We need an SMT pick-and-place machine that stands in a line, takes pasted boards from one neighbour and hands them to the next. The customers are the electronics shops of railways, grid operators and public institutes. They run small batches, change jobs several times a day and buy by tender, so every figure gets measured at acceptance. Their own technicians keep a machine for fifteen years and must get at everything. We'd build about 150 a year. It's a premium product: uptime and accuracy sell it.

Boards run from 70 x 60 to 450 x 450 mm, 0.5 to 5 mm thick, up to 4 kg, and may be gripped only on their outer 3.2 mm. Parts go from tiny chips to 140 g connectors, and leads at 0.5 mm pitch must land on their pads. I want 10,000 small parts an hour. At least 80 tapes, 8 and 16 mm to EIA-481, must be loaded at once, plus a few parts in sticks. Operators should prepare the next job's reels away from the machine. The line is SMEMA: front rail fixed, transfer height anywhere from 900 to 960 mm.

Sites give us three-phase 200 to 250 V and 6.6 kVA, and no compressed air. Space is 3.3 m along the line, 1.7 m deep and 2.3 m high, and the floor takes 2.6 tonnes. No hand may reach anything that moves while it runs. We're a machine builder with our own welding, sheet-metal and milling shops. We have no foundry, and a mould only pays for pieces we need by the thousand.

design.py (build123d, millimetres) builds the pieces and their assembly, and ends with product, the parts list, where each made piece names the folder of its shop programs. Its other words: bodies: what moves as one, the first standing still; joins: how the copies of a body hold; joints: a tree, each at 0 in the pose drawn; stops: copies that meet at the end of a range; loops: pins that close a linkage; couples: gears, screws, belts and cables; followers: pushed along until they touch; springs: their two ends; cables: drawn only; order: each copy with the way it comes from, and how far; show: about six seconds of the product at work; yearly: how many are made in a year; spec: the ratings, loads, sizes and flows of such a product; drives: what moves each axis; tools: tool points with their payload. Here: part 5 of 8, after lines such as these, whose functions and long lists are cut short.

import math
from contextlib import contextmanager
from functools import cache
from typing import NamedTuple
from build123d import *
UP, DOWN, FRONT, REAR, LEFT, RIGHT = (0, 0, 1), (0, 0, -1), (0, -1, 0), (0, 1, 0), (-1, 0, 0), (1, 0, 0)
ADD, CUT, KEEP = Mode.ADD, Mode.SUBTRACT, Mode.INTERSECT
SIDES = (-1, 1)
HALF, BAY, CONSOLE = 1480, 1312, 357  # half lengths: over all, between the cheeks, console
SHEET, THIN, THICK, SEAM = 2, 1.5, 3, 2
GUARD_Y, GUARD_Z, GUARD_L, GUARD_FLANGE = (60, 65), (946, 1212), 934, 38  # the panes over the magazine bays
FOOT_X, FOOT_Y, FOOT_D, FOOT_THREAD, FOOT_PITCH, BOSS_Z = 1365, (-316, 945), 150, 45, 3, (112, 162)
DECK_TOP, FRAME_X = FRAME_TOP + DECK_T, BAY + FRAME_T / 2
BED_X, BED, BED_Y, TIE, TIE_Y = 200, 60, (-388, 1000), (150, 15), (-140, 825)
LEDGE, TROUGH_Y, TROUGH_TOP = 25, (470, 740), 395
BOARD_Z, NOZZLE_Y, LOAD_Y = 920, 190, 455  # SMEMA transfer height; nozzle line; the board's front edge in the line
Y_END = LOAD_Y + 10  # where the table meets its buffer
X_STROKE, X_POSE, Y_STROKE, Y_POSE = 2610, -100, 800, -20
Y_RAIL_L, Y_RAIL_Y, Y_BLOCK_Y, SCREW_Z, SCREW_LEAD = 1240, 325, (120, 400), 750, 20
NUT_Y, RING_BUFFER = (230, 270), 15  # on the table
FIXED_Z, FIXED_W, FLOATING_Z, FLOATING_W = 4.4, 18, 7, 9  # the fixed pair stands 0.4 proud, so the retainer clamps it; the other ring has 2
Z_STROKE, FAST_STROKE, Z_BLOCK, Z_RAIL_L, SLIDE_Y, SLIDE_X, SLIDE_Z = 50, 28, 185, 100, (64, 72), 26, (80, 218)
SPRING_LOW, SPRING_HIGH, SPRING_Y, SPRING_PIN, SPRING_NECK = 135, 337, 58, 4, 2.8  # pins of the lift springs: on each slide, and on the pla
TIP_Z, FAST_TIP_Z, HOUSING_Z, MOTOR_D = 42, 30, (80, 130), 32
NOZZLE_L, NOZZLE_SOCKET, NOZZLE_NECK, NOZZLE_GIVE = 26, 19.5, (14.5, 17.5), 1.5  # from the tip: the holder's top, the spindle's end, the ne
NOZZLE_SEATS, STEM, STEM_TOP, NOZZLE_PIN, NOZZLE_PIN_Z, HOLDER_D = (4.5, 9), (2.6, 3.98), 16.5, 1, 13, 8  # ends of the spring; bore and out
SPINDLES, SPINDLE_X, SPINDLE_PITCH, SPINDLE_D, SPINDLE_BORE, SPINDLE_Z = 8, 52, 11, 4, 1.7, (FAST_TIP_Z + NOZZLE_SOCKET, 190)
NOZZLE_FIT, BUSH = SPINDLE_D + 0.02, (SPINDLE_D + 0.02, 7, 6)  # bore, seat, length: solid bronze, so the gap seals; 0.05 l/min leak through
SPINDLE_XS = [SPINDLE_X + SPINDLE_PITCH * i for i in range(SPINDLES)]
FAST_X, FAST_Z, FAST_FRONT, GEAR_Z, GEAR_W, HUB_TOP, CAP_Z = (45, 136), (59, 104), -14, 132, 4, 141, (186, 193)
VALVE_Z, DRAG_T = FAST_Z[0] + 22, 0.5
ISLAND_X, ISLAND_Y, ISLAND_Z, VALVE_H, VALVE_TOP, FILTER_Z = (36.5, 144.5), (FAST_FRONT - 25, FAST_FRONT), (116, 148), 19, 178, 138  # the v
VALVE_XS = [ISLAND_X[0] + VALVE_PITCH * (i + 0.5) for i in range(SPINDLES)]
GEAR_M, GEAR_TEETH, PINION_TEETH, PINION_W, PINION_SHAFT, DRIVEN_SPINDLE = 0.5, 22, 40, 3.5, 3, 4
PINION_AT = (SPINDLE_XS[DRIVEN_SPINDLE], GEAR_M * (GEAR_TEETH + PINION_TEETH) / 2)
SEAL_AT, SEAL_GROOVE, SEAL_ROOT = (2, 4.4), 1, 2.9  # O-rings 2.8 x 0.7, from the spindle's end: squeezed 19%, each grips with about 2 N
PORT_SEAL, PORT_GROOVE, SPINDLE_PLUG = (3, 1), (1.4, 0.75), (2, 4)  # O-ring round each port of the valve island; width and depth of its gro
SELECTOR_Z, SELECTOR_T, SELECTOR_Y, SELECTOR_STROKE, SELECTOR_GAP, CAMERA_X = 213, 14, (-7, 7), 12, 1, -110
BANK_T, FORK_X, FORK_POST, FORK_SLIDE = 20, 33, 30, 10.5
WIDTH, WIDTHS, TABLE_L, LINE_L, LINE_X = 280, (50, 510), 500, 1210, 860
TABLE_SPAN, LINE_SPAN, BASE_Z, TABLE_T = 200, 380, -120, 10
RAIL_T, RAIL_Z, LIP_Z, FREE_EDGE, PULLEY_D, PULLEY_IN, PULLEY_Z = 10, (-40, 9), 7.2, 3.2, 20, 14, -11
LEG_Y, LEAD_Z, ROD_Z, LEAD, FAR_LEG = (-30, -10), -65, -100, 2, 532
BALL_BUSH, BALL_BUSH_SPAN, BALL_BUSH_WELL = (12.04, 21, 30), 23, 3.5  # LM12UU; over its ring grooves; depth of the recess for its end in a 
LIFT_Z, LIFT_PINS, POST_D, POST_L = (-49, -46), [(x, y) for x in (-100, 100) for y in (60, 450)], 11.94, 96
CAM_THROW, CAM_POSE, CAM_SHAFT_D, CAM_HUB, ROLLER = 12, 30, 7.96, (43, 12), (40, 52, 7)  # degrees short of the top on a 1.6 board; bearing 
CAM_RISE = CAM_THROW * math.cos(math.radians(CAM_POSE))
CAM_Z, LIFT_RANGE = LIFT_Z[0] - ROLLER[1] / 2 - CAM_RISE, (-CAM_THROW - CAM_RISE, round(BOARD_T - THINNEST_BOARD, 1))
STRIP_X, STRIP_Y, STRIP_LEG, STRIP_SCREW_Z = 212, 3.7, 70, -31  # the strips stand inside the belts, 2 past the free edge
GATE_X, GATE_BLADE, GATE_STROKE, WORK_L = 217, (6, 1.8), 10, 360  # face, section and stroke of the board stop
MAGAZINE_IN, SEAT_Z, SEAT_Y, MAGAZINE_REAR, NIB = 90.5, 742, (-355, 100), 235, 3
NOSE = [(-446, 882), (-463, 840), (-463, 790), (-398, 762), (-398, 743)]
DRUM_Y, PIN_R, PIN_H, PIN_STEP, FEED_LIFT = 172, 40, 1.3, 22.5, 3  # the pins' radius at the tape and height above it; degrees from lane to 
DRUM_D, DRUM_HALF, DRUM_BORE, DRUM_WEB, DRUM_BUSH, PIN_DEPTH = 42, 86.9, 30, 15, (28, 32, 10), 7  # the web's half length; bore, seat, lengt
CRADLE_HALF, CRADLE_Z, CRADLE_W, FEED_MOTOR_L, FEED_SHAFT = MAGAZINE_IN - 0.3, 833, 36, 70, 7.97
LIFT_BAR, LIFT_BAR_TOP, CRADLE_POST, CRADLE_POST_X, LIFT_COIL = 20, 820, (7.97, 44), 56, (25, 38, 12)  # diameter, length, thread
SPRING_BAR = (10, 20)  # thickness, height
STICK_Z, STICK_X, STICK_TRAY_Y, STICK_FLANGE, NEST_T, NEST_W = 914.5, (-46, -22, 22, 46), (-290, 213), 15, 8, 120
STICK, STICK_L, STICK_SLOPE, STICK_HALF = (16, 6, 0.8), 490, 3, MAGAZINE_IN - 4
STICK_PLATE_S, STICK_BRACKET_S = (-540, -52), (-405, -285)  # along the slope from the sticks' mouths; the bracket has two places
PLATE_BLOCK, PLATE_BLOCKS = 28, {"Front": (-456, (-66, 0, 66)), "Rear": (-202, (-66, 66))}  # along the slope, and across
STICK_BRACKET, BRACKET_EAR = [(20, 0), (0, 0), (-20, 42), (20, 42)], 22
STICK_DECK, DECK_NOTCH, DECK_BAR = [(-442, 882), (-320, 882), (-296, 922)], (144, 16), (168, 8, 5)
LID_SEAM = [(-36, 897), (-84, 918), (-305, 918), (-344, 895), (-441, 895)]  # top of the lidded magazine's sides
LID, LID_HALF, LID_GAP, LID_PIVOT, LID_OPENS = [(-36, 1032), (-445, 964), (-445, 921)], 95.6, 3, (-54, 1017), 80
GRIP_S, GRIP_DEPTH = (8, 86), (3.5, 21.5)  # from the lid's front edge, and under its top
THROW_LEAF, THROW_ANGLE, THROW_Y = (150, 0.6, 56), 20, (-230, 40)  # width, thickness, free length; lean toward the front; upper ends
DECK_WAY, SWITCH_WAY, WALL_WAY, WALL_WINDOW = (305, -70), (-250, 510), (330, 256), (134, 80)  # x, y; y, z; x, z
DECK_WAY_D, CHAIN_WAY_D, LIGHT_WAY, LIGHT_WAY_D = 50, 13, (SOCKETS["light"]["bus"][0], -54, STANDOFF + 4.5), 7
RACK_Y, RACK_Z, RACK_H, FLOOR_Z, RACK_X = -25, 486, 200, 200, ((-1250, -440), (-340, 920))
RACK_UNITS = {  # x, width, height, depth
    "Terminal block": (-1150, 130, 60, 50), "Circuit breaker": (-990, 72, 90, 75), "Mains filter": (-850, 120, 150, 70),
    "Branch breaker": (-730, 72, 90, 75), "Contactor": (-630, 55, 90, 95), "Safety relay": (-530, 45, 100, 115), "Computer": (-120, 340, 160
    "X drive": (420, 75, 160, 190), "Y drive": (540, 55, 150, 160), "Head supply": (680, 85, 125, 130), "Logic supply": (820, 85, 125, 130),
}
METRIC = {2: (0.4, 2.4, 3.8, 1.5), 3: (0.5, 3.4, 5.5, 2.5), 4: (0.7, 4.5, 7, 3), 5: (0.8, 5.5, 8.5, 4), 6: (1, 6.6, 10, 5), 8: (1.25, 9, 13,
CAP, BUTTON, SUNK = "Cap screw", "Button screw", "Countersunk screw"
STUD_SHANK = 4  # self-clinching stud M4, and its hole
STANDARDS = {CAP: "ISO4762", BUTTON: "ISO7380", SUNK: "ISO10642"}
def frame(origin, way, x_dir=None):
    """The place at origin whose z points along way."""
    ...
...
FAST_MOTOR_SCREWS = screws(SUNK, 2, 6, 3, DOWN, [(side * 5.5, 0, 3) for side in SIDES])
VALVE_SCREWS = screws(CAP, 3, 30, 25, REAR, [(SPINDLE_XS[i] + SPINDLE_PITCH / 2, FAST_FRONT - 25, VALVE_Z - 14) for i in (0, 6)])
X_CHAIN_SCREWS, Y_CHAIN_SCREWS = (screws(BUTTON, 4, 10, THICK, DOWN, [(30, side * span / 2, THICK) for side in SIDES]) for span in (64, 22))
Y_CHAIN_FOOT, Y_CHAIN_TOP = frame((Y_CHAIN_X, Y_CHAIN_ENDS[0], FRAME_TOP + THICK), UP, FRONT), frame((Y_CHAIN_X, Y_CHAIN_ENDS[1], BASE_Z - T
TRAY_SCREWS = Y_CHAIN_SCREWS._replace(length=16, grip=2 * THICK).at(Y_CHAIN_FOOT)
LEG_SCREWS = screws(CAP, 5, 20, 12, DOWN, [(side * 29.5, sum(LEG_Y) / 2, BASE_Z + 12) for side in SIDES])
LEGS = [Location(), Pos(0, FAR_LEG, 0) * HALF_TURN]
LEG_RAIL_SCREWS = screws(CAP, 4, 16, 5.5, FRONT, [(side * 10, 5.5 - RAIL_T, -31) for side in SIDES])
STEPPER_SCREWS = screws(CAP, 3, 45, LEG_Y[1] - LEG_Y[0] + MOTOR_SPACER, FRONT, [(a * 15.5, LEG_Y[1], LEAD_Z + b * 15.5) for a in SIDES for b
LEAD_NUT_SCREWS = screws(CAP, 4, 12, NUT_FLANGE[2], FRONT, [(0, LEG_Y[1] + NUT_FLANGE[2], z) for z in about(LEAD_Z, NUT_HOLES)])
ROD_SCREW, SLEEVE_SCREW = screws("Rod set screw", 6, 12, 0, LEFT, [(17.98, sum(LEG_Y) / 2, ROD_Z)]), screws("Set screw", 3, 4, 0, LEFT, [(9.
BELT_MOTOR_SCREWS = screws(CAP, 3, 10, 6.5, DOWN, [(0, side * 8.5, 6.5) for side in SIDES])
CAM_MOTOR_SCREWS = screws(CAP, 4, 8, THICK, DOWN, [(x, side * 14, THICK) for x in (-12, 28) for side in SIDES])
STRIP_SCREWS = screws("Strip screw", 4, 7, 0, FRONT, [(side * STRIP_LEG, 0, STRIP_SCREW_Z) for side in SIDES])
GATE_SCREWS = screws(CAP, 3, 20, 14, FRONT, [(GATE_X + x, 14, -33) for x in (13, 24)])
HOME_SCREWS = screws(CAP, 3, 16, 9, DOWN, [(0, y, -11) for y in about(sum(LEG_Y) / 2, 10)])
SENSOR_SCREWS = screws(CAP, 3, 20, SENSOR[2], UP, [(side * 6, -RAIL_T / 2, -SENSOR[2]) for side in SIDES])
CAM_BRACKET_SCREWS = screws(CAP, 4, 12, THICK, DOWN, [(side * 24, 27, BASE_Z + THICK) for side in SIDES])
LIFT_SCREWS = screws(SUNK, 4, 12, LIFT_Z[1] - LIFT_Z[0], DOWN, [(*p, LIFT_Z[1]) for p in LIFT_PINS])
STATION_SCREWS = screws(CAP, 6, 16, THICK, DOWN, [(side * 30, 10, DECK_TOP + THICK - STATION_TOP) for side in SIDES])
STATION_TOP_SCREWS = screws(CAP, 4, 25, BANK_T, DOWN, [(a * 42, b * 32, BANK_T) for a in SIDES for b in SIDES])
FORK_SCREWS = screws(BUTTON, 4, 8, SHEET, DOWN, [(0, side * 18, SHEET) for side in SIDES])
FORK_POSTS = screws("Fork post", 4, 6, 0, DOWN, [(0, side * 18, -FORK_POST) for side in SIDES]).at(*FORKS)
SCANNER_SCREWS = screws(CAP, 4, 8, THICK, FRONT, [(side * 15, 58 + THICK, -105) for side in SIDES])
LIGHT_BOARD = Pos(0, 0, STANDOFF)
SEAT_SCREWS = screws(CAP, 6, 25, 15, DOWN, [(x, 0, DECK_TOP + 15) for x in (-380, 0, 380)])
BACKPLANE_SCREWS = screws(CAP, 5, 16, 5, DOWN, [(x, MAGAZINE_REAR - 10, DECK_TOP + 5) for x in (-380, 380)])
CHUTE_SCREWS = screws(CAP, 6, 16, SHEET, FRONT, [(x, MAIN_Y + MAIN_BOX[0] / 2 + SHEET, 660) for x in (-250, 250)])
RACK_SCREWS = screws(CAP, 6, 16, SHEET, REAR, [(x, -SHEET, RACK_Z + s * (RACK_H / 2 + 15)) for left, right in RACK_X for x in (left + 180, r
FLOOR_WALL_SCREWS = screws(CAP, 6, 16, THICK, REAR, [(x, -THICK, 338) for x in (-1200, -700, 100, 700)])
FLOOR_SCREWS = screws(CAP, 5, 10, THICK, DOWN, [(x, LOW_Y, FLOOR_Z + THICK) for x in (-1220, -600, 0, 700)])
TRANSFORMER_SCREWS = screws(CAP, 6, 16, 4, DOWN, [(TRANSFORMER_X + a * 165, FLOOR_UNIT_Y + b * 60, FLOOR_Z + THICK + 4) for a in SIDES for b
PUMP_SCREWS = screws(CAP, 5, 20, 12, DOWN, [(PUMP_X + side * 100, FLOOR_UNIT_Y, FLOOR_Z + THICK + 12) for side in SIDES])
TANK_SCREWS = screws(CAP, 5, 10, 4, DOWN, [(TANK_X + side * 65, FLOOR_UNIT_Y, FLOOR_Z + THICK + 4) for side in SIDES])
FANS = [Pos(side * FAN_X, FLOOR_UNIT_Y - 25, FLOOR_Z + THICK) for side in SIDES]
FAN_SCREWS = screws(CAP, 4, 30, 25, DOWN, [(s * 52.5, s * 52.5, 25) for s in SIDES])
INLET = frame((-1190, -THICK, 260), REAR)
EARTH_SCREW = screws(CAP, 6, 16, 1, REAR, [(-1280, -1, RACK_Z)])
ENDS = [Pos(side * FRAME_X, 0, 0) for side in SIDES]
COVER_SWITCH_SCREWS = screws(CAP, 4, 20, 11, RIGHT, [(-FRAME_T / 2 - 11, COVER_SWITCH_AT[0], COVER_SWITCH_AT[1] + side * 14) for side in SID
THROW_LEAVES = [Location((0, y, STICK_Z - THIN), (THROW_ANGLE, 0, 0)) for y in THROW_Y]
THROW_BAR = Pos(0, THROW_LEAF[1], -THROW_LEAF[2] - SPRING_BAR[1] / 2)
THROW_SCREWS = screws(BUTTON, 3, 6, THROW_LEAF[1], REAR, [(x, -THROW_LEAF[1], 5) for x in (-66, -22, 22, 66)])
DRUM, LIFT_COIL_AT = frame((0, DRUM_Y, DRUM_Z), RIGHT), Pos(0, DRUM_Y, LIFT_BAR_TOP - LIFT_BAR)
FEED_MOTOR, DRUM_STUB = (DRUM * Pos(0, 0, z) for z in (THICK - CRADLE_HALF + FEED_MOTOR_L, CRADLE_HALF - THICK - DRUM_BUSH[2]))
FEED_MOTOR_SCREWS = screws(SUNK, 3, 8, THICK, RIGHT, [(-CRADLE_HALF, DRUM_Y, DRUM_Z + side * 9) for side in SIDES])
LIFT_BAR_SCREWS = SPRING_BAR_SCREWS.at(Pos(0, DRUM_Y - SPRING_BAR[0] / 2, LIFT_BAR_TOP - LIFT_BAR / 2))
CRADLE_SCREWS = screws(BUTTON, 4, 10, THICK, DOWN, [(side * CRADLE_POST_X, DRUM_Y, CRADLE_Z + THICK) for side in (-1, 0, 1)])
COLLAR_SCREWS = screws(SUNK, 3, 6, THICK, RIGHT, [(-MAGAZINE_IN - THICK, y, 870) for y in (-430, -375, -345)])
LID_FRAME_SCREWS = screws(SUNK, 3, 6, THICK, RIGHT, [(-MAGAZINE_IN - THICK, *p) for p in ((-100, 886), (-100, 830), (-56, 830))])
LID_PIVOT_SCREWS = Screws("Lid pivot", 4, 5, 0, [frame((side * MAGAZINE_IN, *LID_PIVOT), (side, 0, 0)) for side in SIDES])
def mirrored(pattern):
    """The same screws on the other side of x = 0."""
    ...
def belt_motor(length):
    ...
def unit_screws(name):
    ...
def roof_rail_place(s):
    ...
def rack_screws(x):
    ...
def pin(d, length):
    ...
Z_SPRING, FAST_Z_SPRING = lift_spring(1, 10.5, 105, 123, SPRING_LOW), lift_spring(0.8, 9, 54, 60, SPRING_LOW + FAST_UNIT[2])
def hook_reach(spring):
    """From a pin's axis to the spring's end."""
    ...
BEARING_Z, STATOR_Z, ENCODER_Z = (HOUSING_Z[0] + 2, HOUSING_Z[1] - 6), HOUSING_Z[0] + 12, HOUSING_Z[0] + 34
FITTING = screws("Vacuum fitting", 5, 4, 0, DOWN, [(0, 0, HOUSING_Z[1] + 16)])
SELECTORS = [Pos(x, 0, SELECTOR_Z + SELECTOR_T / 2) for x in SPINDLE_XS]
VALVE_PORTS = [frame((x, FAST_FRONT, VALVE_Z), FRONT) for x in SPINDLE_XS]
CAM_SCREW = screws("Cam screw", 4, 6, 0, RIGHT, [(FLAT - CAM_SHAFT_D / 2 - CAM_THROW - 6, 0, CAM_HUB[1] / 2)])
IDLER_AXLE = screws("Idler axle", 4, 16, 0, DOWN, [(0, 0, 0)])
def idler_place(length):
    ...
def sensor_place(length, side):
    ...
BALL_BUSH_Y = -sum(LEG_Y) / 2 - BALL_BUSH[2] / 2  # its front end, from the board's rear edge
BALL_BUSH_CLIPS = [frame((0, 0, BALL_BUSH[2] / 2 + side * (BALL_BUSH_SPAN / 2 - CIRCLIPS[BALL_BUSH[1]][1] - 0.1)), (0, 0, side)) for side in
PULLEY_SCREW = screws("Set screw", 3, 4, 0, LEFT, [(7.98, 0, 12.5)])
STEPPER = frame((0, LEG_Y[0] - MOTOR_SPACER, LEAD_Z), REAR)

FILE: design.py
@cache
def make_lift_bar():
    with BuildPart() as bar:
        block(about(0, 2 * MAGAZINE_IN), about(DRUM_Y, LIFT_BAR), (LIFT_BAR_TOP - LIFT_BAR, LIFT_BAR_TOP))
        seat(11, [(side * CRADLE_POST_X, DRUM_Y, LIFT_BAR_TOP) for side in SIDES], DOWN, LIFT_BAR)
        rod(LIFT_COIL[2], [LIFT_COIL_AT.position], UP, LIFT_BAR, CUT)  # tapped M12
        tapped(LIFT_BAR_SCREWS, mirrored(LIFT_BAR_SCREWS))
    return bar.part


@cache
def make_cradle_post():
    with BuildPart() as post:
        add(pin(*CRADLE_POST))
        rod(CRADLE_SCREWS.d, [(0, 0, 0)], UP, 9, CUT)
    return post.part


LIFT_CORE, PLUNGER_TOP = (-35, -12), CRADLE_Z - LIFT_COIL_AT.position.Z


@cache
def make_lift_coil():
    """Hangs under the lift bar by its threaded nose."""
    (d, length, nose), (low, high) = LIFT_COIL, LIFT_CORE
    with BuildPart() as coil:
        turned([(0, -length), (d / 2, -length), (d / 2, 0), (nose / 2, 0), (nose / 2, 18), (3.55, 18), (3.55, high + FEED_LIFT), (6.05, high + FEED_LIFT), (6.05, low), (0, low)])
    return coil.part


@cache
def make_lift_plunger():
    low, high = LIFT_CORE
    with BuildPart() as plunger:
        turned([(0, low), (6, low), (6, high), (3.5, high), (3.5, PLUNGER_TOP), (0, PLUNGER_TOP)])
        rod(CRADLE_SCREWS.d, [(0, 0, PLUNGER_TOP)], DOWN, 9, CUT)
    return plunger.part


@cache
def make_feed_motor():
    """Screwed on by its back; the drum's left bush runs on its ground case."""
    with BuildPart() as case:
        rod(DRUM_BUSH[0] - 0.06, [(0, 0, 0)], DOWN, FEED_MOTOR_L)
        chamfer(case.faces().sort_by(Axis.Z)[-1].edges(), 1)
        rod(FEED_SHAFT + 0.06, [(0, 0, 0)], DOWN, 8, CUT)
        tapped(FEED_MOTOR_SCREWS.at(FEED_MOTOR.inverse()), depth=6)
    return case.part


THROW_STUDS = [frame((side * 55, -11, THIN), DOWN) for side in SIDES]  # from the upper end of a leaf
NEST_SCREWS = screws(BUTTON, 3, 8, THIN, UP, [(x, NOZZLE_Y + 13, STICK_Z - THIN) for x in STICK_X[::3]])
VIBRATOR_Y = sum(THROW_Y) / 2
VIBRATOR_SCREWS = screws(BUTTON, 3, 6, THIN, DOWN, [(0, VIBRATOR_Y + side * 20, STICK_Z) for side in SIDES])
SLOPE = Location((0, NOZZLE_Y - 8, STICK_Z), (-STICK_SLOPE, 0, 0))  # the stick plate's top, at the sticks' mouths
STICK_BRACKETS = [SLOPE * Pos(0, s, 0) for s in STICK_BRACKET_S]
STICK_BRACKET_SCREWS = screws(BUTTON, 4, 8, THIN, DOWN, [(side * 73, 12, THIN) for side in SIDES])
BRACKET_CAP_SCREWS = screws(BUTTON, 4, 8, SHEET, DOWN, [(side * 40, 3, STICK_BRACKET[2][1] + SHEET) for side in SIDES])
DECK_RAMP = facet(*STICK_DECK[1:])
DECK_BAR_SCREWS = screws(BUTTON, 3, 6, THIN, UP, [(side * 50, 10, -THIN) for side in SIDES])


def plate_block_screws(row, xs):
    """One down through the plate and one up through the tray, for a block at each x."""
    s = PLATE_BLOCKS[row][0]
    y = (SLOPE * Pos(0, s + 7, 0)).position.Y
    return screws(BUTTON, 4, 8, SHEET, DOWN, [(x, s - 7, 0) for x in xs]).at(SLOPE), screws(BUTTON, 4, 8, THIN, UP, [(x, y, STICK_Z - THIN) for x in xs])


@cache
def make_stick_tray():
    """A channel on two leaning leaves. The vibrator swings it at their 36 Hz; it rises as it goes back, and so throws the parts toward the nest."""
    half, low = STICK_HALF, STICK_Z - STICK_FLANGE
    with BuildPart() as tray:
        extrude(strip(Plane.XZ.offset(-STICK_TRAY_Y[1]), [(half, low), (half, STICK_Z), (-half, STICK_Z), (-half, low)], THIN, THIN), STICK_TRAY_Y[1] - STICK_TRAY_Y[0], dir=FRONT)
        rod(STUD_SHANK, [leaf.position + stud.position for leaf in THROW_LEAVES for stud in THROW_STUDS], DOWN, THIN, CUT)
        clearance(NEST_SCREWS, VIBRATOR_SCREWS, *[plate_block_screws(row, xs)[1] for row, (_, xs) in PLATE_BLOCKS.items()])
    return tray.part


@cache
def make_throw_leaf():
    """42 N/mm each, under 1.6 kg of tray, plate, vibrator and sticks."""
    (width, t, free), lean = THROW_LEAF, Rot(THROW_ANGLE, 0, 0)
    foot, knee = (lean * Pos(0, t, -free - SPRING_BAR[1])).position, t / math.cos(math.radians(THROW_ANGLE))
    with BuildPart() as leaf:
        bent([(foot.Y, foot.Z), (knee, 0), (-19, 0)], about(0, width), t, 4 * t)
        rod(METRIC[4][1], [stud.position for stud in THROW_STUDS], DOWN, THIN + t, CUT)
        clearance(THROW_SCREWS.at(lean * THROW_BAR))
    return leaf.part


@cache
def make_stick_nest():
    """Holds the sticks' mouths, and stops the first part of each on the nozzle line."""
    face = Plane.XY.offset(STICK_Z)
    with BuildPart() as nest:
        prism(face, rectangle(about(0, NEST_W), (NOZZLE_Y - 50, NOZZLE_Y + 21)), NEST_T, r=2)
        for x in STICK_X:
            prism(face, rectangle(about(x, 16.1), (NOZZLE_Y - 50, NOZZLE_Y - 8)), NEST_T, CUT)
            prism(face, rectangle(about(x, 14.4), (NOZZLE_Y - 50, NOZZLE_Y + 4)), NEST_T, CUT, r=0.5)
        tapped(NEST_SCREWS, depth=NEST_T)
    return nest.part


@cache
def make_stick():
    with BuildPart() as stick:
        tube(Plane((0, -STICK[1] * math.tan(math.radians(STICK_SLOPE)), STICK[1] / 2), x_dir=RIGHT, z_dir=FRONT), STICK, STICK_L)
    return stick.part


@cache
def make_stick_plate():
    """Carries the sticks on a slope down to the nest."""
    with BuildPart() as plate:
        prism(Plane.XY.offset(-SHEET), rectangle(about(0, 2 * STICK_HALF), STICK_PLATE_S), SHEET, r=4)
        clearance(*[plate_block_screws(row, xs)[0].at(SLOPE.inverse()) for row, (_, xs) in PLATE_BLOCKS.items()])
        clinch_holes(STICK_BRACKET_SCREWS.at(*[Pos(0, s, 0) for s in STICK_BRACKET_S]), depth=SHEET)
    return plate.part


def plate_block(row):
    """Square bar, cut to the slope of the plate."""
    y = (SLOPE * Pos(0, PLATE_BLOCKS[row][0], 0)).position.Y
    with BuildPart() as spacer:
        block(about(0, PLATE_BLOCK), about(y, PLATE_BLOCK), (STICK_Z, STICK_Z + 40))
        split(bisect_by=Plane(SLOPE).offset(-SHEET), keep=Keep.BOTTOM)
        tapped(*plate_block_screws(row, [0]), depth=None if row == "Front" else 12)
    return spacer.part


@cache
def make_front_plate_block():
    return plate_block("Front")


@cache
def make_rear_plate_block():
    return plate_block("Rear")


@cache
def make_stick_bracket():
    """Stands across the plate; a notch in its leaning wall keeps each stick down and in its lane."""
    foot, heel, brow, tail = STICK_BRACKET
    wall, lean = facet(heel, brow), math.dist(heel, brow) / brow[1]
    with BuildPart() as bracket:
        bent([tail, brow, heel, foot], about(0, 2 * STICK_HALF), THIN)
        block(about(0, NEST_W), (-4, foot[0]), (0, 2), CUT)
        prism(wall.offset(-3 * THIN), rectangle(about(0, NEST_W), (-3, 3)), 4 * THIN, CUT)
        for x in STICK_X:
            prism(wall.offset(-THIN), rectangle(about(x, STICK[0] + 0.4), (0, (STICK[1] + 0.2) * lean)), THIN, CUT)
        clearance(STICK_BRACKET_SCREWS)
        rod(9, [at.position + (0, 0, brow[1]) for at in STICK_BRACKET_SCREWS.places], DOWN, 2 * THIN, CUT)  # for the driver
        clinch_holes(BRACKET_CAP_SCREWS, depth=THIN)
    return bracket.part


@cache
def make_bracket_cap():
    """Stiffens the bracket's top; its slotted ears are the grips."""
    (front, z), rear = STICK_BRACKET[2], STICK_BRACKET[3][0]
    half, top, side = STICK_HALF, z + BRACKET_EAR, Plane.YZ.offset(-STICK_HALF)
    with BuildPart() as cap:
        extrude(strip(Plane.XZ.offset(-rear), [(-half, top), (-half, z), (half, z), (half, top)], SHEET, SHEET), rear - front, dir=FRONT)
        prism(side, [(front, z + 6), (front + 22, top), (front, top)], 2 * half, CUT)
        with BuildSketch(side):
            with Locations((front + 27, z + 13)):
                SlotOverall(14, 4, rotation=25)
        extrude(amount=2 * half, mode=CUT)
        clearance(BRACKET_CAP_SCREWS)
    return cap.part


@cache
def make_stick_deck():
    """Shuts the open magazine from its nose to the tray, and rises in front of the leaves."""
    front, knee, top = STICK_DECK
    rise = math.dist(knee, top)
    with BuildPart() as deck:
        folded(facet(knee, front), rectangle(about(0, 2 * MAGAZINE_IN), (0, knee[0] - front[0])), {0: [(-turn_at(*STICK_DECK), rise)], 1: [(90, 22)], 3: [(90, 22)]}, THIN)
        prism(DECK_RAMP.offset(-THIN), rectangle(about(0, DECK_NOTCH[0]), about(rise, 2 * DECK_NOTCH[1])), THIN, CUT, r=3)
        clearance(DECK_BAR_SCREWS.at(Location(DECK_RAMP)))
        clinch_holes(COLLAR_SCREWS, mirrored(COLLAR_SCREWS), depth=THIN)
    return deck.part


@cache
def make_deck_bar():
    length, width, t = DECK_BAR
    with BuildPart() as bar:
        block(about(0, length), about(DECK_BAR_SCREWS.places[0].position.Y, width), (0, t))
        tapped(DECK_BAR_SCREWS, depth=t)
    return bar.part


@cache
def make_vibrator():
    with BuildPart() as vibrator:
        block(about(0, 40), about(VIBRATOR_Y, 60), (STICK_Z - THIN - 24, STICK_Z - THIN))
        tapped(VIBRATOR_SCREWS, depth=6)
    return vibrator.part


LID_TOP, LID_L = facet(*LID[:2]), math.dist(*LID[:2])
GRIP_SCREWS = screws(BUTTON, 3, 10, THIN, LEFT, [(LID_HALF, LID_L - s, 14) for s in (35, 76)])
FINGER_SLOT = rectangle(about(0, 150), (LID_L - 50, LID_L - 22))


@cache
def make_lid_collar():
    """The shut lid's grip block lies on its sloping rim."""
    front, (low, high) = NOSE[0][0] + 4, (along(LID[1], LID[0], s, -GRIP_DEPTH[1]) for s in GRIP_S)
    with BuildPart() as collar:
        extrude(strip(Plane.XY.offset(860), [(-MAGAZINE_IN, -300), (-MAGAZINE_IN, front), (MAGAZINE_IN, front), (MAGAZINE_IN, -300)], THIN, THIN), high[1] - 860, dir=UP)
        prism(Plane.YZ.offset(-MAGAZINE_IN), [(front, low[1]), low, high, (front, high[1])], 2 * MAGAZINE_IN, CUT)
        clinch_holes(COLLAR_SCREWS, mirrored(COLLAR_SCREWS), depth=THIN)
    return collar.part


@cache
def make_lid_frame():
    """Straddles the tray and carries the lid's pivots. Its web shuts the lid's rear, and the open lid stops on the web's top."""
    (y, z), front, foot, ear = LID_PIVOT, -110, 820, 9
    edge = Vector(LID_PIVOT) + (Vector(along(LID[0], LID[1], 0, THIN)) - Vector(LID_PIVOT)).rotate(Axis.Z, -LID_OPENS)
    rear, side = edge.X + THIN / 2, Plane.YZ.offset(-MAGAZINE_IN)
    with BuildPart() as hoop:
        extrude(strip(Plane.XY.offset(foot), [(MAGAZINE_IN, front), (MAGAZINE_IN, rear), (-MAGAZINE_IN, rear), (-MAGAZINE_IN, front)], THIN, THIN), z + ear - foot, dir=UP)
        web = [(y + ear, GUARD_Z[0]), (0, GUARD_Z[0]), (0, edge.Y), (y + ear, edge.Y)]
        prism(side, [(front, foot), (y + ear, foot), *web, (y + ear, z + ear, ear - 0.5), (y - ear, z + ear, ear - 0.5), (front, STICK_Z)], 2 * MAGAZINE_IN, KEEP)
        clinch_holes(LID_FRAME_SCREWS, mirrored(LID_FRAME_SCREWS), LID_PIVOT_SCREWS, depth=THIN)
    return hoop.part


@cache
def make_stick_lid():
    """Its walls follow the seam of the magazine's sides, and swing past them on the outside."""
    (hem, heel), back = ((y, z + LID_GAP) for y, z in (LID_SEAM[1], along(*LID_SEAM[:2], 8))), along(LID[0], LID[1], 0, 2 * THIN + 1)
    with BuildPart() as lid:
        folded(LID_TOP, rectangle(about(0, 2 * LID_HALF), (0, LID_L)), {1: [(90, 140)], 2: legs(LID), 3: [(90, 140)]}, THIN)
        prism(Plane.YZ.offset(-100), [(-460, hem[1]), hem, heel, back, (0, back[1]), (0, 780), (-460, 780)], 200, CUT)
        prism(LID_TOP, rectangle(about(0, 168), (36, LID_L - 90)), THIN, CUT, r=3)
        prism(LID_TOP, FINGER_SLOT, THIN, CUT, r=10)
        rod(6.2, [(-LID_HALF, *LID_PIVOT)], RIGHT, 2 * LID_HALF, CUT)
        clearance(*[p.at(Location(LID_TOP)) for p in (GRIP_SCREWS, mirrored(GRIP_SCREWS))])
    return lid.part


@cache
def make_lid_grip():
    """Ties the lid's walls at the front, and has the finger recess."""
    top, bottom = GRIP_DEPTH
    with BuildPart() as grip:
        prism(Plane.XY.offset(top), rectangle(about(0, 2 * (LID_HALF - THIN)), [LID_L - s for s in GRIP_S[::-1]]), bottom - top, r=2)
        prism(Plane.XY.offset(top), FINGER_SLOT, 13, CUT, r=10)
        tapped(GRIP_SCREWS, mirrored(GRIP_SCREWS))
    return grip.part


@cache
def make_lid_window():
    with BuildPart() as pane:
        prism(Plane.XY, rectangle(about(0, 184), (29, LID_L - 78)), SHEET, r=4)
    return pane.part


# ---------------------------------------------------------------- layout, in the order of assembly
# Screws on the carriage, the table, the rails and the stick trays, and all set screws, go in with threadlocker.
# The seats of cover screws and earth eyes are masked from paint, so that each panel is bonded to the earthed base.

PLACES, BODIES, JOINS, ORDER = {}, {"frame": []}, [], [[]]
JOINTS, COUPLES, FOLLOWERS, STOPS, SPRINGS, DRIVES, LOOPS = [], [], [], [], [], [], []
HERE = Location()


def copies(name, places, body="frame"):
    """Places copies of a piece on a body, and gives their names."""
    names = []
    for at in places if isinstance(places, list) else [places]:
        PLACES.setdefault(name, []).append(at)
        names.append(f"{name}-{len(PLACES[name])}")
    BODIES.setdefault(body, []).extend(names)
    return names


def step(names, way, travel, **how):
    ORDER[-1].append({"put": names, **({"from": list(way), "travel": travel} if way else {}), **how})
    return names


def put(name, places, way=None, travel=0, body="frame", **how):
    return step(copies(name, places, body), way, travel, **how)


def screw_in(pattern, *frames, body="frame", room=2):
    """Drives a pattern's screws, in each frame; room is how far off its hole a screw is set on the driver."""
    name = f"{pattern.kind} M{pattern.d}x{pattern.length}" if pattern.kind in STANDARDS else pattern.kind
    ways = {}
    for at in pattern.at(*frames or [HERE]).places:
        ways.setdefault(tuple(round(v, 4) for v in at.z_axis.direction), []).append(at)
    return [copy for way, places in ways.items() for copy in put(name, places, way, pattern.length + room, body)]


def join(kind, these, those):
    count = max(len(these), len(those))
    JOINS.extend([these[i * len(these) // count], those[i * len(those) // count], kind] for i in range(count))


@contextmanager
def bench(name, way=None, travel=0, **how):
    """What is built aside, and then goes in as one."""
    ORDER.append([])
    yield
    steps = ORDER.pop()
    ORDER[-1].append({"group": name, "steps": steps})
    step(["@" + name], way, travel, **how)


def clinch(sheet, t, *patterns, body="frame"):
    """Presses the patterns' nuts into the far face of a sheet so thick."""
    for p in patterns:
        nuts = Screws(f"Clinch nut M{p.d}", p.d, 1, 0, [at * frame((0, 0, -p.grip - t), DOWN) for at in p.places])
        join("press", screw_in(nuts, body=body), sheet)


def z_of(at, sign=1):
    return tuple(round(sign * v, 4) for v in at.z_axis.direction)


def joint(name, kind, on, at, axis, limits=None, **more):
    """The joint moves the body of its own name."""
    JOINTS.append({"name": name, "type": kind, "on": on, "moves": name, "at": list(at.position), "axis": list(axis), **({"range": list(limits)} if limits else {}), **more})


def drive(name, by, rated, peak, speed):
    DRIVES.append({"joint": name, "by": by, "rated": rated, "peak": peak, "speed": speed})


def stop(name, at, one, other):
    STOPS.append({"joint": name, "at": at, "between": [one, other]})


def motor(case, shaft, at, way, travel, on, rotor):
    return step(copies(case, at, on) + copies(shaft, at, rotor), way, travel)


def mount_board(name, kind, at, body):
    screw_in(standoffs(kind), at, body=body)
    put(name, at, z_of(at), 15, body)
    screw_in(board_screws(kind), at, body=body, room=12)


def weld_base():
    """The weldment is stress-relieved. Then the seats of the Y rails, pedestals and beam are milled, and their holes and those
    of the decks and bearers are made, all on the portal mill; paint comes last."""
    left = put("End frame", ENDS[0])
    members = [put(name, HERE, RIGHT, 40)[0] for name in ("Main box", "Rear box", "Front tube", "Low tube")]
    rails = put("Roof rail", [roof_rail_place(s) for s in ROOF_RAIL_S], RIGHT, 40)
    right = put("End frame", ENDS[1], RIGHT, 40)
    for end in (left, right):
        join("weld", members + rails, end)
    main, rear, front = ([name] for name in members[:3])
    join("weld", put("Trough ledge", [Pos(side * (BAY - LEDGE / 2), 0, 0) for side in SIDES], UP, 40), left + right)
    ties = put("Front tie", HERE, UP, 100), put("Rear tie", HERE, UP, 100)
    bars = put("Bed bar", [Pos(side * BED_X, 0, 0) for side in SIDES], UP, 100)
    decks = put("Left deck", HERE, UP, 60) + put("Right deck", HERE, UP, 60)
    bearers = put("Bearer", [Pos(x, 0, 0) for x in BEARER_X], REAR, 800)
    for these, those in ((bars, ties[0]), (ties[1], rear), (bars, main), (bars, rear), (bars, front), (decks, main), (decks, front), (bearers, rear)):
        join("weld", these, those)
    join("press", put("Deck grommet", [frame((side * DECK_WAY[0], DECK_WAY[1], DECK_TOP), DOWN) for side in SIDES], UP, 30), decks)
    posts = put("Beam support", ENDS, UP, 100)
    join("weld", posts, left + right)
    join("weld", put("Support cap", CAPS, UP, 100), posts)
    join("weld", put("Roof rib", [Pos(side * (CONSOLE + SEAM), 0, 0) for side in (-1, 0, 1)], z_of(Location(ROOF), -1), 400), rails[:1])
    feet = [Pos(side * FOOT_X, y, 0) for side in SIDES for y in FOOT_Y]
    join("weld", put("Foot boss", [at * Pos(0, 0, BOSS_Z[0]) for at in feet], DOWN, 40), left + right)
    for i, at in enumerate(feet):
        with bench(f"foot {i + 1}", DOWN, 110):
            step(copies("Foot pad", at) + copies("Foot stem", at), None, 0)
            put("Foot nut", at * Pos(0, 0, BOSS_Z[0] - 22), UP, 130)


def fit_electrics():
    for name, x in zip(("Power rack", "Drive rack"), RACK_X):
        with bench(name, FRONT, 150):
            clinch(put(name, HERE), SHEET, *rack_screws(x))
    screw_in(RACK_SCREWS)
    with bench("cabinet floor", path=[[0, 0, 5], [0, -420, 0]]):
        floor = put("Cabinet floor", HERE)
        clinch(floor, THICK, TRANSFORMER_SCREWS, PUMP_SCREWS, TANK_SCREWS, FAN_SCREWS.at(*FANS))
        # The trim's own spring grips the sheet's edge
        join("glue", put("Edge trim", [Pos(side * WALL_WAY[0], 0, WALL_WAY[1]) for side in SIDES], FRONT, 10), floor)
    screw_in(FLOOR_WALL_SCREWS)
    screw_in(FLOOR_SCREWS)
    put("Mains gland", INLET, REAR, 40)
    put("Earth lug", EARTH_SCREW.places[0] * Pos(0, 0, -1), FRONT, 20)
    screw_in(EARTH_SCREW)
    put("Gland nut", INLET * Pos(0, 0, -5), FRONT, 20)
    for name in RACK_UNITS:
        put(name, HERE, FRONT, 100)
        screw_in(unit_screws(name))
    put("Fan", FANS, UP, 40)
    screw_in(FAN_SCREWS, *FANS)
    for name, pattern in (("Transformer", TRANSFORMER_SCREWS), ("Vacuum pump", PUMP_SCREWS), ("Vacuum tank", TANK_SCREWS)):
        put(name, HERE, FRONT, 400)
        screw_in(pattern)
    for side, bank in zip(SIDES, BANKS):
        put("Chute", bank, path=[[0, 20, 0], [-side * 30, 0, 0], [0, 0, -300], [0, 750, 0]])
    screw_in(CHUTE_SCREWS, *BANKS, room=80)
    join("rests", put("Waste trough", HERE, REAR, 600), ["Trough ledge-1", "Trough ledge-2"])
    put("Cover switch", ENDS[1], LEFT, 20)
    screw_in(COVER_SWITCH_SCREWS, ENDS[1], room=10)

def fit_conveyor(name, at, on, length, span, lift=None):
    """One section: a fixed and a sliding rail, each with its belt, and two linked lead screws that set the width.
    A 4 kg board drags each toothed belt on its ledge with 6 N, which is 0.06 of the motor's 0.25 Nm."""
    width, kind = f"{name} width", "Table" if length == TABLE_L else "Line"
    stations, slid = [at * Pos(side * span, 0, 0) for side in SIDES], Pos(0, WIDTH, 0) * HALF_TURN
    spindles, wheels = [], []
    for i, station in enumerate(stations):
        turning = f"{name} lead screw {i + 1}"
        lead, guide = (lambda y, way=REAR: station * frame((0, y, LEAD_Z), way)), (lambda y: station * frame((0, y, ROD_Z), REAR))
        joint(turning, "hinge", on, lead(0), REAR)
        with bench(turning, UP, 140):
            leg = put("Sliding leg", station * slid, body=width)
            bush = put("Ball bush", guide(WIDTH + BALL_BUSH_Y), REAR, 35, width)
            for groove, way in zip(BALL_BUSH_CLIPS, (FRONT, REAR)):
                join("snap", put("Bush circlip", guide(WIDTH + BALL_BUSH_Y) * groove * Rot(0, 0, 90), way, 10, width), bush)
            screw, lead_nut = step(copies("Lead screw", lead(0), turning) + copies("Lead nut", station * slid, width), FRONT, 310)
            screw_in(LEAD_NUT_SCREWS, station * slid, body=width)
            bar = put("Guide rod", guide(LEG_Y[0]), FRONT, 350, on)
            sleeve = put("Width stop", guide(LEG_Y[1] - BALL_BUSH_WELL), FRONT, 90, on)
            join("press", bush, leg)
            screw_in(SLEEVE_SCREW, guide(LEG_Y[1] - BALL_BUSH_WELL), body=on)
            for end, way in zip(LEGS, (FRONT, REAR)):
                liner = put("Lead screw bush", station * end * frame((0, LEG_Y[1], LEAD_Z), FRONT), way, 40, on)
                fixed = put("Fixed leg", station * end, way, 45, on)
                join("press", liner, fixed)
                screw_in(ROD_SCREW, station * end, body=on, room=5)
            wheels += put("Link pulley", lead(FAR_LEG - LEG_Y[0] + 1), REAR, 15, turning)
            screw_in(PULLEY_SCREW, lead(FAR_LEG - LEG_Y[0] + 1), body=turning)
            if i == 0:
                coupling = put("Width coupling", lead(0), FRONT, 15, turning)
                put("Motor spacer", station * STEPPER, FRONT, 20, on)
                stepper = motor("Width motor", "Width motor shaft", station * STEPPER, FRONT, 30, on, turning)
                join("clamp", [screw, stepper[1]], coupling)
                screw_in(STEPPER_SCREWS, station, body=on)
                put("Width sensor", station * LEGS[1], UP, 15, on)
                screw_in(HOME_SCREWS, station * LEGS[1], body=on)
        screw_in(LEG_SCREWS, *[station * end for end in LEGS], body=on)
        spindles.append((turning, screw, lead_nut))
    link = put(f"{kind} link belt", at * frame((0, FAR_LEG - LEG_Y[0] + 2.5, LEAD_Z), REAR), body=on, in_place="wound")
    joint(width, "slide", on, at * Pos(0, WIDTH, ROD_Z), REAR, [w - WIDTH for w in WIDTHS])
    stop(width, WIDTHS[0] - WIDTH, bush[0], sleeve[0])
    stop(width, WIDTHS[1] - WIDTH, lead_nut, liner[0])
    for turning, screw, lead_nut in spindles:
        COUPLES.append({"follows": turning, "drive": width, "ratio": -360 / LEAD, "between": [screw, lead_nut], "unit": True})
    COUPLES.append({"follows": spindles[1][0], "drive": spindles[0][0], "between": wheels[::-1], "belt": link[0]})
    drive(width, stepper, 450, 550, 20)
    for side, rail, body, way in (("front", at, on, REAR), ("rear", at * slid, width, FRONT)):
        belt, idler = f"{name} {side} belt", f"{name} {side} idler"
        head, tail = rail * belt_motor(length), rail * idler_place(length)
        with bench(belt, UP, 70):
            put(f"{kind} rail", rail, body=body)
            unit = motor("Gear motor", "Gear motor shaft", head, z_of(head, -1), 20, body, belt)
            screw_in(BELT_MOTOR_SCREWS, head, body=body)
            pulleys = put("Idler pulley", tail, way, 10, idler) + put("Drive pulley", head * Pos(0, 0, RAIL_T), way, 10, belt)
            join("press", pulleys[1:], unit[1:])
            screw_in(IDLER_AXLE, tail, body=body)
            loop = put(f"{kind} belt", rail * frame((0, 0.3, PULLEY_Z), REAR), body=body, in_place="wound")
            put("Flange nut", tail * frame((0, 0, -RAIL_T), DOWN), z_of(tail, -1), 10, body)
            put("Board sensor", rail * sensor_place(length, side), DOWN, 15, body)
            screw_in(SENSOR_SCREWS, rail * sensor_place(length, side), body=body)
            if lift and side == "front":
                gate = motor("Board stop", "Board stop blade", rail, way, 15, body, "board stop")
                screw_in(GATE_SCREWS, rail, body=body)
                joint("board stop", "slide", body, rail * Pos(GATE_X, STRIP_Y, -30), UP, (-GATE_STROKE, 0))
                drive("board stop", gate, 2, 4, 300)
                for end in (-GATE_STROKE, 0):
                    stop("board stop", end, *gate[::-1])
            if lift:
                put("Strip spacer", STRIP_SCREWS.at(rail).places, way, 10, body)
                clamp = put("Clamp strip", rail, way, 10, f"{side} strip")
                screw_in(STRIP_SCREWS, rail, body=body)
                joint(f"{side} strip", "slide", body, rail * STRIP_SCREWS.places[0], UP, LIFT_RANGE)
                FOLLOWERS.append({"joint": f"{side} strip", "between": clamp + lift, "toward": -1})
        screw_in(LEG_RAIL_SCREWS, *[rail * Pos(s * span, 0, 0) for s in SIDES], body=body, room=12)
        joint(belt, "hinge", body, head, REAR)
        joint(idler, "hinge", body, tail, REAR)
        COUPLES.append({"follows": idler, "drive": belt, "between": pulleys, "belt": loop[0]})
        drive(belt, unit, 0.25, 0.7, 1650)


def fit_y_axis():
    rails = [Pos(side * BED_X, 0, 0) * Y_RAIL for side in SIDES]
    put("Y rail", rails, UP, 40)
    screw_in(Y_RAIL_SCREWS, *rails, room=12)
    join("glue", put("Y scale", HERE, UP, 20), ["Bed bar-1"])
    put("Y block", [TABLE * at for at in Y_BLOCKS[::2]], FRONT, 450, "Y")
    put("Y block", [TABLE * at for at in Y_BLOCKS[1::2]], REAR, 620, "Y")
    near, far = PEDESTALS
    with bench("ball screw", UP, 100):
        screw, ball_nut = step(copies("Ball screw", far * frame((0, 0, FIXED_Z), DOWN), "Y screw") + copies("Ball nut", TABLE, "Y"), None, 0)
        housing = put("Nut block", TABLE, FRONT, 400, "Y")
        screw_in(NUT_SCREWS, TABLE, body="Y")
        buffers = []
        for at, name, z in ((near, "Floating bearing", FLOATING_Z), (far, "Fixed bearing", FIXED_Z)):
            way = z_of(at)
            buffers += put("Y buffer", at * Pos(0, 0, -RING_BUFFER), way, 90)
            pedestal = put("Bearing pedestal", at, way, 80)
            outer, inner = step(copies(f"{name} outer ring", at * Pos(0, 0, z)) + copies(f"{name} inner ring", at * Pos(0, 0, z), "Y screw"), way, 70)
            join("glue", buffers[-1:], pedestal)
            join("press", [inner], [screw])
        join("snap", put("Bearing circlip", near * Pos(0, 0, FLOATING_Z + FLOATING_W), FRONT, 20, "Y screw"), [screw])
        put("Bearing retainer", far, REAR, 50)
        screw_in(RETAINER_SCREWS, far)
        put("Bearing spacer", far * Pos(0, 0, FIXED_Z + FIXED_W), REAR, 50, "Y screw")
        put("Bearing locknut", far * Pos(0, 0, FIXED_Z + FIXED_W + 10), REAR, 40, "Y screw")
        coupling = put("Coupling", far * Pos(0, 0, 46), REAR, 25, "Y screw")
    screw_in(PEDESTAL_SCREWS, *PEDESTALS)
    with bench("Y motor", REAR, 40):
        put("Motor mount", Y_MOTOR)
        servo = motor("Y motor", "Y motor shaft", Y_MOTOR, REAR, 40, "frame", "Y screw")
        screw_in(Y_MOTOR_SCREWS, Y_MOTOR)
    screw_in(MOUNT_SCREWS, Y_MOTOR)
    join("clamp", [screw, servo[1]], coupling)
    limits = (Y_END - Y_STROKE - Y_POSE, Y_END - Y_POSE)
    joint("Y", "slide", "frame", TABLE * Y_BLOCKS[0], REAR, limits)
    joint("Y screw", "hinge", "frame", far, REAR)
    COUPLES.append({"follows": "Y screw", "drive": "Y", "ratio": -360 / SCREW_LEAD, "between": [screw, ball_nut], "unit": True})
    stop("Y", limits[0], housing[0], buffers[0])
    stop("Y", limits[1], ball_nut, buffers[1])
    drive("Y", servo, 360, 1070, 800)


def fit_table():
    put("Chain tray", HERE, UP, 120)
    put("Y chain end", Y_CHAIN_FOOT, UP, 120)
    screw_in(TRAY_SCREWS, room=100)
    with bench("table", UP, 100):
        plate = put("Table plate", TABLE, body="Y")
        put("Y chain end", TABLE * Y_CHAIN_TOP, DOWN, 20, "Y")
        screw_in(Y_CHAIN_SCREWS, TABLE * Y_CHAIN_TOP, body="Y")
        put("Y reader", TABLE, DOWN, 20, "Y")
        screw_in(Y_READER_SCREWS, TABLE, body="Y")
    screw_in(Y_BLOCK_SCREWS, TABLE, body="Y", room=12)
    screw_in(NUT_BLOCK_SCREWS, TABLE, body="Y")
    join("press", put("Lift bush", [TABLE * Pos(*p, BASE_Z - TABLE_T) for p in LIFT_PINS], UP, 15, "Y"), plate)
    mount_board("Conveyor board", "node", TABLE * TABLE_BOARD, "Y")
    with bench("cam shaft", UP, 90):
        shaft, rollers = put("Cam shaft", TABLE * frame((0, 0, CAM_Z), REAR, CAM_WAY), body="clamp"), []
        for i, (at, bracket, way) in enumerate(zip(CAMS, CAM_BRACKETS[1:], (FRONT, REAR))):
            name, race = f"clamp roller {i + 1}", TABLE * at * Pos(0, 0, CAM_HUB[1])
            with bench(name, way, 60):
                cam = put("Clamp cam", TABLE * at, body="clamp")
                outer, inner = step(copies("Roller outer ring", race, name) + copies("Roller inner ring", race, "clamp"), z_of(at), 20)
            screw_in(CAM_SCREW, TABLE * at, body="clamp")
            with bench(f"shaft bracket {i + 1}", way, 35):
                holder = put("Shaft bracket", TABLE * bracket, body="Y")
                join("press", put("Cam shaft bush", TABLE * bracket * frame((0, 0, CAM_Z), REAR), z_of(at), 12, "Y"), holder)
            join("press", [inner], cam)
            rollers.append((name, race, outer))
        coupling = put("Cam coupling", TABLE * CAM_MOTOR * Pos(0, 0, 8), FRONT, 20, "clamp")
    with bench("clamp drive", FRONT, 40):
        put("Cam bracket", TABLE * CAM_BRACKETS[0], body="Y")
        unit = motor("Clamp motor", "Clamp motor shaft", TABLE * CAM_MOTOR, FRONT, 25, "Y", "clamp")
        screw_in(CAM_MOTOR_SCREWS, TABLE * CAM_MOTOR, body="Y")
    screw_in(CAM_BRACKET_SCREWS, *[TABLE * at for at in CAM_BRACKETS], body="Y")
    join("clamp", shaft + unit[1:], coupling)
    with bench("lift", UP, 110):
        lift = put("Lift plate", TABLE, body="lift")
        put("Lift post", [TABLE * Pos(*p, LIFT_Z[0]) for p in LIFT_PINS], DOWN, 10, "lift")
        screw_in(LIFT_SCREWS, TABLE, body="lift")
    fit_conveyor("table", TABLE, "Y", TABLE_L, TABLE_SPAN, lift)
    pins = []
    for i, (x, y) in enumerate((x, y) for x in (-70, 70) for y in (WIDTH / 3, 2 * WIDTH / 3)):
        with bench(f"support pin {i + 1}", UP, 60):
            pins += put("Support pin", TABLE * Pos(x, y, LIFT_Z[1]), body="lift")
            magnet = put("Magnet", TABLE * Pos(x, y, LIFT_Z[1]), DOWN, 6, "lift")
        join("glue", magnet, pins[-1:])
        join("magnet", magnet, lift)
    join("rests", put("Work board", TABLE * Pos(GATE_X - WORK_L / 2, 0, 0), LEFT, 480, "lift"), pins)
    # The motor turns until the board meets the lips and its current reaches the limit; the worm then holds without power.
    # 100 N on a 4 kg board take 1.1 Nm, or 1.9 Nm if it is 6 thick.
    thinnest = CAM_POSE - math.degrees(math.acos((CAM_RISE + LIFT_RANGE[1]) / CAM_THROW))
    joint("clamp", "hinge", "Y", TABLE * CAM_MOTOR, REAR, (CAM_POSE - 180, round(thinnest, 1)))
    for name, race, _ in rollers:
        joint(name, "hinge", "clamp", race, REAR)
    joint("lift", "slide", "Y", TABLE * Pos(*LIFT_PINS[0], BASE_Z), UP, LIFT_RANGE)
    FOLLOWERS.insert(0, {"joint": "lift", "between": [lift[0], rollers[0][2]], "toward": -1})
    drive("clamp", unit, 2, 3, 480)


def fit_stations():
    for i, at in enumerate(STATIONS):
        with bench(f"station {i + 1}", UP, 60):
            clinch(put("Station stand", at), THICK, STATION_TOP_SCREWS.at(at))
    screw_in(STATION_SCREWS, *STATIONS)
    tools, camera = STATIONS
    put("Scanner", camera, FRONT, 120)
    screw_in(SCANNER_SCREWS, camera)
    mount_board("Light board", "light", camera * LIGHT_BOARD, "frame")
    housing = put("Light housing", camera, UP, 30)
    join("press", put("Light grommet", camera * frame(LIGHT_WAY, REAR), FRONT, 10), housing)
    bank = put("Tool bank", tools, UP, 30)
    screw_in(STATION_TOP_SCREWS, *STATIONS)
    join("rests", put("Reject bin", tools, UP, 60), bank)
    screw_in(FORK_POSTS, tools)
    forks = put("Nozzle fork", [tools * at for at in FORKS], UP, 10)
    screw_in(FORK_SCREWS, *[tools * at for at in FORKS])
    for name, i, side in (("Large nozzle", 0, -1), ("Fine nozzle", 1, -1), ("Medium nozzle", 1, 1)):
        at = tools * FORKS[i] * Pos(side * FORK_SLIDE, 0, SHEET - NOZZLE_NECK[1])
        with bench(name, path=[[-side * FORK_SLIDE, 0, 0], [0, 0, 25]]):
            holder = build_nozzle(name, at, "frame")
        join("rests", holder, [forks[i]])
    seats = [bank * Pos(0, y, 0) for bank in BANKS for y in SEAT_Y]
    put("Magazine seat", seats, UP, 30)
    screw_in(SEAT_SCREWS, *seats)
    put("Backplane", BANKS, UP, 60)
    screw_in(BACKPLANE_SCREWS, *BANKS)


def fit_z_unit(unit, body):
    """Rail, linear motor and encoder of one head's lift."""
    at = CARRIAGE * unit
    put("Z rail", at * Z_RAIL, FRONT, 20, "X")
    screw_in(Z_RAIL_SCREWS, at * Z_RAIL, body="X")
    put("Z block", at * Z_CARRIAGE, UP, 55, body)
    unit = step(copies("Z magnet way", at, "X") + copies("Z coil", at, body), FRONT, 30)
    screw_in(WAY_SCREWS, at, body="X")
    put("Z reader", at, FRONT, 20, "X")
    screw_in(Z_READER_SCREWS, at, body="X")
    drive(body, unit, 20, 60, 700)


def hang_spring(name, spring, unit, slide, plate, body):
    """Lifts a head when the power fails."""
    x, z = unit.position.X, unit.position.Z + SPRING_LOW
    join("press", put("Short spring pin", CARRIAGE * frame((x, SLIDE_Y[1], z), FRONT), FRONT, 20, body), slide)
    join("press", put("Long spring pin", CARRIAGE * frame((x, SPRING_Y + 38, SPRING_HIGH), FRONT), FRONT, 15, "X"), plate)
    hooks = [CARRIAGE * Pos(x, SPRING_Y, level) for level in (z - hook_reach(spring), SPRING_HIGH + hook_reach(spring))]
    SPRINGS.append({"copy": put(name, hooks[0], FRONT, 15, "X")[0], "from": [body, list(hooks[0].position)], "to": ["X", list(hooks[1].position)]})


def build_nozzle(name, at, on, body=None):
    """Tip, spring, holder and pin; on a spindle the tip is a body of its own."""
    tip = put(name, at, body=body or on)
    spring = put("Nozzle spring", at * Pos(0, 0, NOZZLE_SEATS[0]), UP, 15, on)
    holder = put("Nozzle holder", at, UP, 10, on)
    across = at * frame((0, HOLDER_D / 2, NOZZLE_PIN_Z), FRONT)
    cross_pin = put("Nozzle pin", across, z_of(across), 10, on)
    join("press", cross_pin, holder)
    if body:
        low, high = (list((at * Pos(0, 0, z)).position) for z in NOZZLE_SEATS)
        joint(body, "slide", on, at * Pos(0, 0, NOZZLE_PIN_Z), UP, (0, NOZZLE_GIVE))
        SPRINGS.append({"copy": spring[0], "from": [body, low], "to": [on, high]})
        for end in (0, NOZZLE_GIVE):
            stop(body, end, tip[0], cross_pin[0])
    return holder


def push_on_nozzle(name, at, on, spindle):
    # O-rings are stretched into their grooves, and belts laid over their pulleys
    seals = put("Nozzle seal", [at * Pos(0, 0, NOZZLE_SOCKET + z) for z in SEAL_AT], body=on, in_place="wound")
    with bench(name, DOWN, 10):
        holder = build_nozzle("Nozzle", at, on, name)
    join("press", seals, [spindle])
    join("press", holder, seals)


def fit_precision_head(plate, stop_pin):
    up = lambda z: CARRIAGE * Pos(0, 0, z)
    fit_z_unit(Z_UNITS[0], "Z")
    with bench("precision head", FRONT, 60):
        housing = put("Spindle housing", CARRIAGE, body="Z")
        lower = step(copies("Spindle bearing outer ring", up(BEARING_Z[0]), "Z") + copies("Spindle bearing inner ring", up(BEARING_Z[0]), "theta"), UP, 60)
        spindle = put("Precision spindle", CARRIAGE, UP, 90, "theta")
        unit = step(copies("Spindle stator", up(STATOR_Z), "Z") + copies("Spindle rotor", up(STATOR_Z), "theta"), UP, 60)
        encoder = step(copies("Encoder head", up(ENCODER_Z), "Z") + copies("Encoder ring", up(ENCODER_Z), "theta"), UP, 40)
        upper = step(copies("Spindle bearing outer ring", up(BEARING_Z[1]), "Z") + copies("Spindle bearing inner ring", up(BEARING_Z[1]), "theta"), UP, 20)
        put("Wave washer", up(BEARING_Z[1] + 5), UP, 15, "Z")
        put("Spindle cap", CARRIAGE, UP, 25, "Z")
        screw_in(CAP_SCREWS, CARRIAGE, body="Z")
        screw_in(FITTING, CARRIAGE, body="Z")
        join("press", lower[:1], housing)
        join("press", [lower[1], upper[1]], spindle)
        push_on_nozzle("precision nozzle", up(TIP_Z), "theta", spindle[0])
        join("glue", [unit[0], encoder[0]], housing)
        join("glue", [unit[1], encoder[1]], spindle)
        slide = put("Z slide", CARRIAGE, REAR, 10, "Z")
        screw_in(HOUSING_SCREWS, CARRIAGE, body="Z")
        join("glue", put("Z scale", CARRIAGE, REAR, 10, "Z"), slide)
    for pattern in (Z_BLOCK_SCREWS, Z_COIL_SCREWS):
        screw_in(pattern, CARRIAGE, body="Z")
    hang_spring("Z spring", Z_SPRING, Z_UNITS[0], slide, plate, "Z")
    put("Lead post", CARRIAGE, FRONT, 10, "Z")
    screw_in(LEAD_POST_SCREWS, CARRIAGE, body="Z")
    joint("Z", "slide", "X", CARRIAGE * Z_CARRIAGE, UP, (-Z_STROKE, 0))
    joint("theta", "hinge", "Z", up(STATOR_Z), UP)
    for end in (-Z_STROKE, 0):
        stop("Z", end, slide[0], stop_pin)
    drive("theta", unit, 0.06, 0.2, 1800)


def fit_fast_head(plate, stop_pins):
    """Eight spindles: one gear train turns all, always into place from one side, and one lift pushes them down.
    A selector goes out unloaded, with the lift up, and then holds 8 N against 4.3 N of springs. The other nozzles stay 12 higher: a 5.6 part clears another.
    A wave washer drags on each gear with 4 N mm, twenty times what braking its spindle takes, so the flanks stay in contact."""
    fit_z_unit(Z_UNITS[1], "fast Z")
    spots = lambda z: [CARRIAGE * Pos(x, 0, z) * Rot(0, 0, 180 * (i % 2) + 180 / GEAR_TEETH * (i % 2)) for i, x in enumerate(SPINDLE_XS)]
    each = lambda name, z, body: [copies(name, at, f"{body} {i + 1}")[0] for i, at in enumerate(spots(z))]
    at, plungers = CARRIAGE * Z_UNITS[1], []
    with bench("selector bar", path=[[0, -110, 0], [0, 0, -60], [0, -250, 0]]):
        bar = put("Selector bar", CARRIAGE, body="fast Z")
        for i, place in enumerate(SELECTORS):
            spot, name = CARRIAGE * place, f"selector {i + 1}"
            coil, plunger = motor("Selector coil", "Selector plunger", spot, UP, 30, "fast Z", name)
            joint(name, "slide", "fast Z", spot, UP, (0, SELECTOR_STROKE))
            for end in (0, SELECTOR_STROKE):
                stop(name, end, plunger, coil)
            drive(name, [coil, plunger], 1, 2, 700)
            plungers.append(plunger)
        slide = put("Z slide", at, REAR, 10, "fast Z")
        screw_in(SELECTOR_SCREWS, CARRIAGE, body="fast Z")
        join("glue", put("Z scale", at, REAR, 10, "fast Z"), slide)
    for pattern in (Z_BLOCK_SCREWS, Z_COIL_SCREWS):
        screw_in(pattern, at, body="fast Z")
    hang_spring("Fast Z spring", FAST_Z_SPRING, Z_UNITS[1], slide, plate, "fast Z")
    with bench("spindle block", FRONT, 60):
        body = put("Spindle block", CARRIAGE, body="X")
        join("press", put("Spindle bush", spots(FAST_Z[0]), DOWN, 10, "X") + put("Spindle bush", spots(FAST_Z[1] - BUSH[2]), UP, 10, "X"), body)
        put("Gear deck", CARRIAGE, UP, 10, "X")
        unit = motor("Spindle motor", "Spindle motor shaft", CARRIAGE * FAST_MOTOR, DOWN, 85, "X", "fast theta")
        screw_in(FAST_MOTOR_SCREWS, CARRIAGE * FAST_MOTOR, body="X")
        pinion = put("Spindle pinion", CARRIAGE * Pos(*PINION_AT, GEAR_Z + GEAR_W - PINION_W), UP, 10, "fast theta")
        join("glue", pinion, unit[1:])
        gears = [step([name], UP, 12)[0] for name in each("Spindle gear", GEAR_Z + 0.1, "spindle gear")]
        put("Drag washer", spots(GEAR_TOP - DRAG_T), UP, 10, "X")
        put("Gear cover", CARRIAGE, UP, 12, "X")
        screw_in(GEAR_SCREWS, CARRIAGE, body="X")
        spindles = step(each("Fast spindle", 0, "spindle"), DOWN, 140)
        join("press", step(each("Spindle collar", FAST_Z[0] - 3, "spindle"), DOWN, 15), spindles)
        for i, spot in enumerate(spots(FAST_TIP_Z)):
            push_on_nozzle(f"fast nozzle {i + 1}", spot, f"spindle {i + 1}", spindles[i])
        join("press", step(each("Spindle plug", SPINDLE_Z[1] - SPINDLE_PLUG[1], "spindle"), UP, 10), spindles)
        springs = step(each("Spindle spring", HUB_TOP, "spindle gear"), UP, 55)
        buttons = step(each("Spindle button", CAP_Z[0], "spindle"), UP, 10)
        join("press", buttons, spindles)
        island = [copies(name, CARRIAGE, "X")[0] for name in ("Valve island", "Vacuum sensors", "Valve plug rail")]
        island += copies("Island valve", [CARRIAGE * Pos(x, 0, 0) for x in VALVE_XS], "X")
        with bench("valve island", FRONT, 10):
            step(island + copies("Valve filter", [CARRIAGE * frame((x, ISLAND_Y[0], FILTER_Z), FRONT) for x in VALVE_XS], "X"), None, 0)
            join("press", put("Port seal", [CARRIAGE * port * Pos(0, 0, PORT_GROOVE[1] / 2) for port in VALVE_PORTS], REAR, 5, "X"), island[:1])
        screw_in(VALVE_SCREWS, CARRIAGE, body="X")
    screw_in(FAST_SCREWS, CARRIAGE, body="X")
    joint("fast Z", "slide", "X", at * Z_CARRIAGE, UP, (-FAST_STROKE, 0))
    stop("fast Z", 0, slide[0], stop_pins[0])
    stop("fast Z", -FAST_STROKE, slide[0], stop_pins[1])
    joint("fast theta", "hinge", "X", CARRIAGE * FAST_MOTOR, UP)
    drive("fast theta", unit, 0.15, 0.3, 1000)
    for i in sorted(range(SPINDLES), key=lambda i: abs(i - DRIVEN_SPINDLE)):
        turning, sliding, k = f"spindle gear {i + 1}", f"spindle {i + 1}", i + (1 if i < DRIVEN_SPINDLE else -1)
        low, high = spots(HUB_TOP)[i], spots(CAP_Z[0])[i]
        joint(turning, "hinge", "X", spots(GEAR_TOP)[i], UP)
        joint(sliding, "slide", turning, spots(GEAR_TOP)[i], UP, (SELECTOR_GAP - FAST_STROKE, 0))
        if i == DRIVEN_SPINDLE:
            COUPLES.append({"follows": turning, "drive": "fast theta", "ratio": -PINION_TEETH / GEAR_TEETH, "between": [gears[i], pinion[0]]})
        else:
            COUPLES.append({"follows": turning, "drive": f"spindle gear {k + 1}", "ratio": -1, "between": [gears[i], gears[k]]})
        FOLLOWERS.append({"joint": sliding, "between": [buttons[i], plungers[i]], "toward": 1})
        SPRINGS.append({"copy": springs[i], "from": [turning, list(low.position)], "to": [sliding, list(high.position)]})
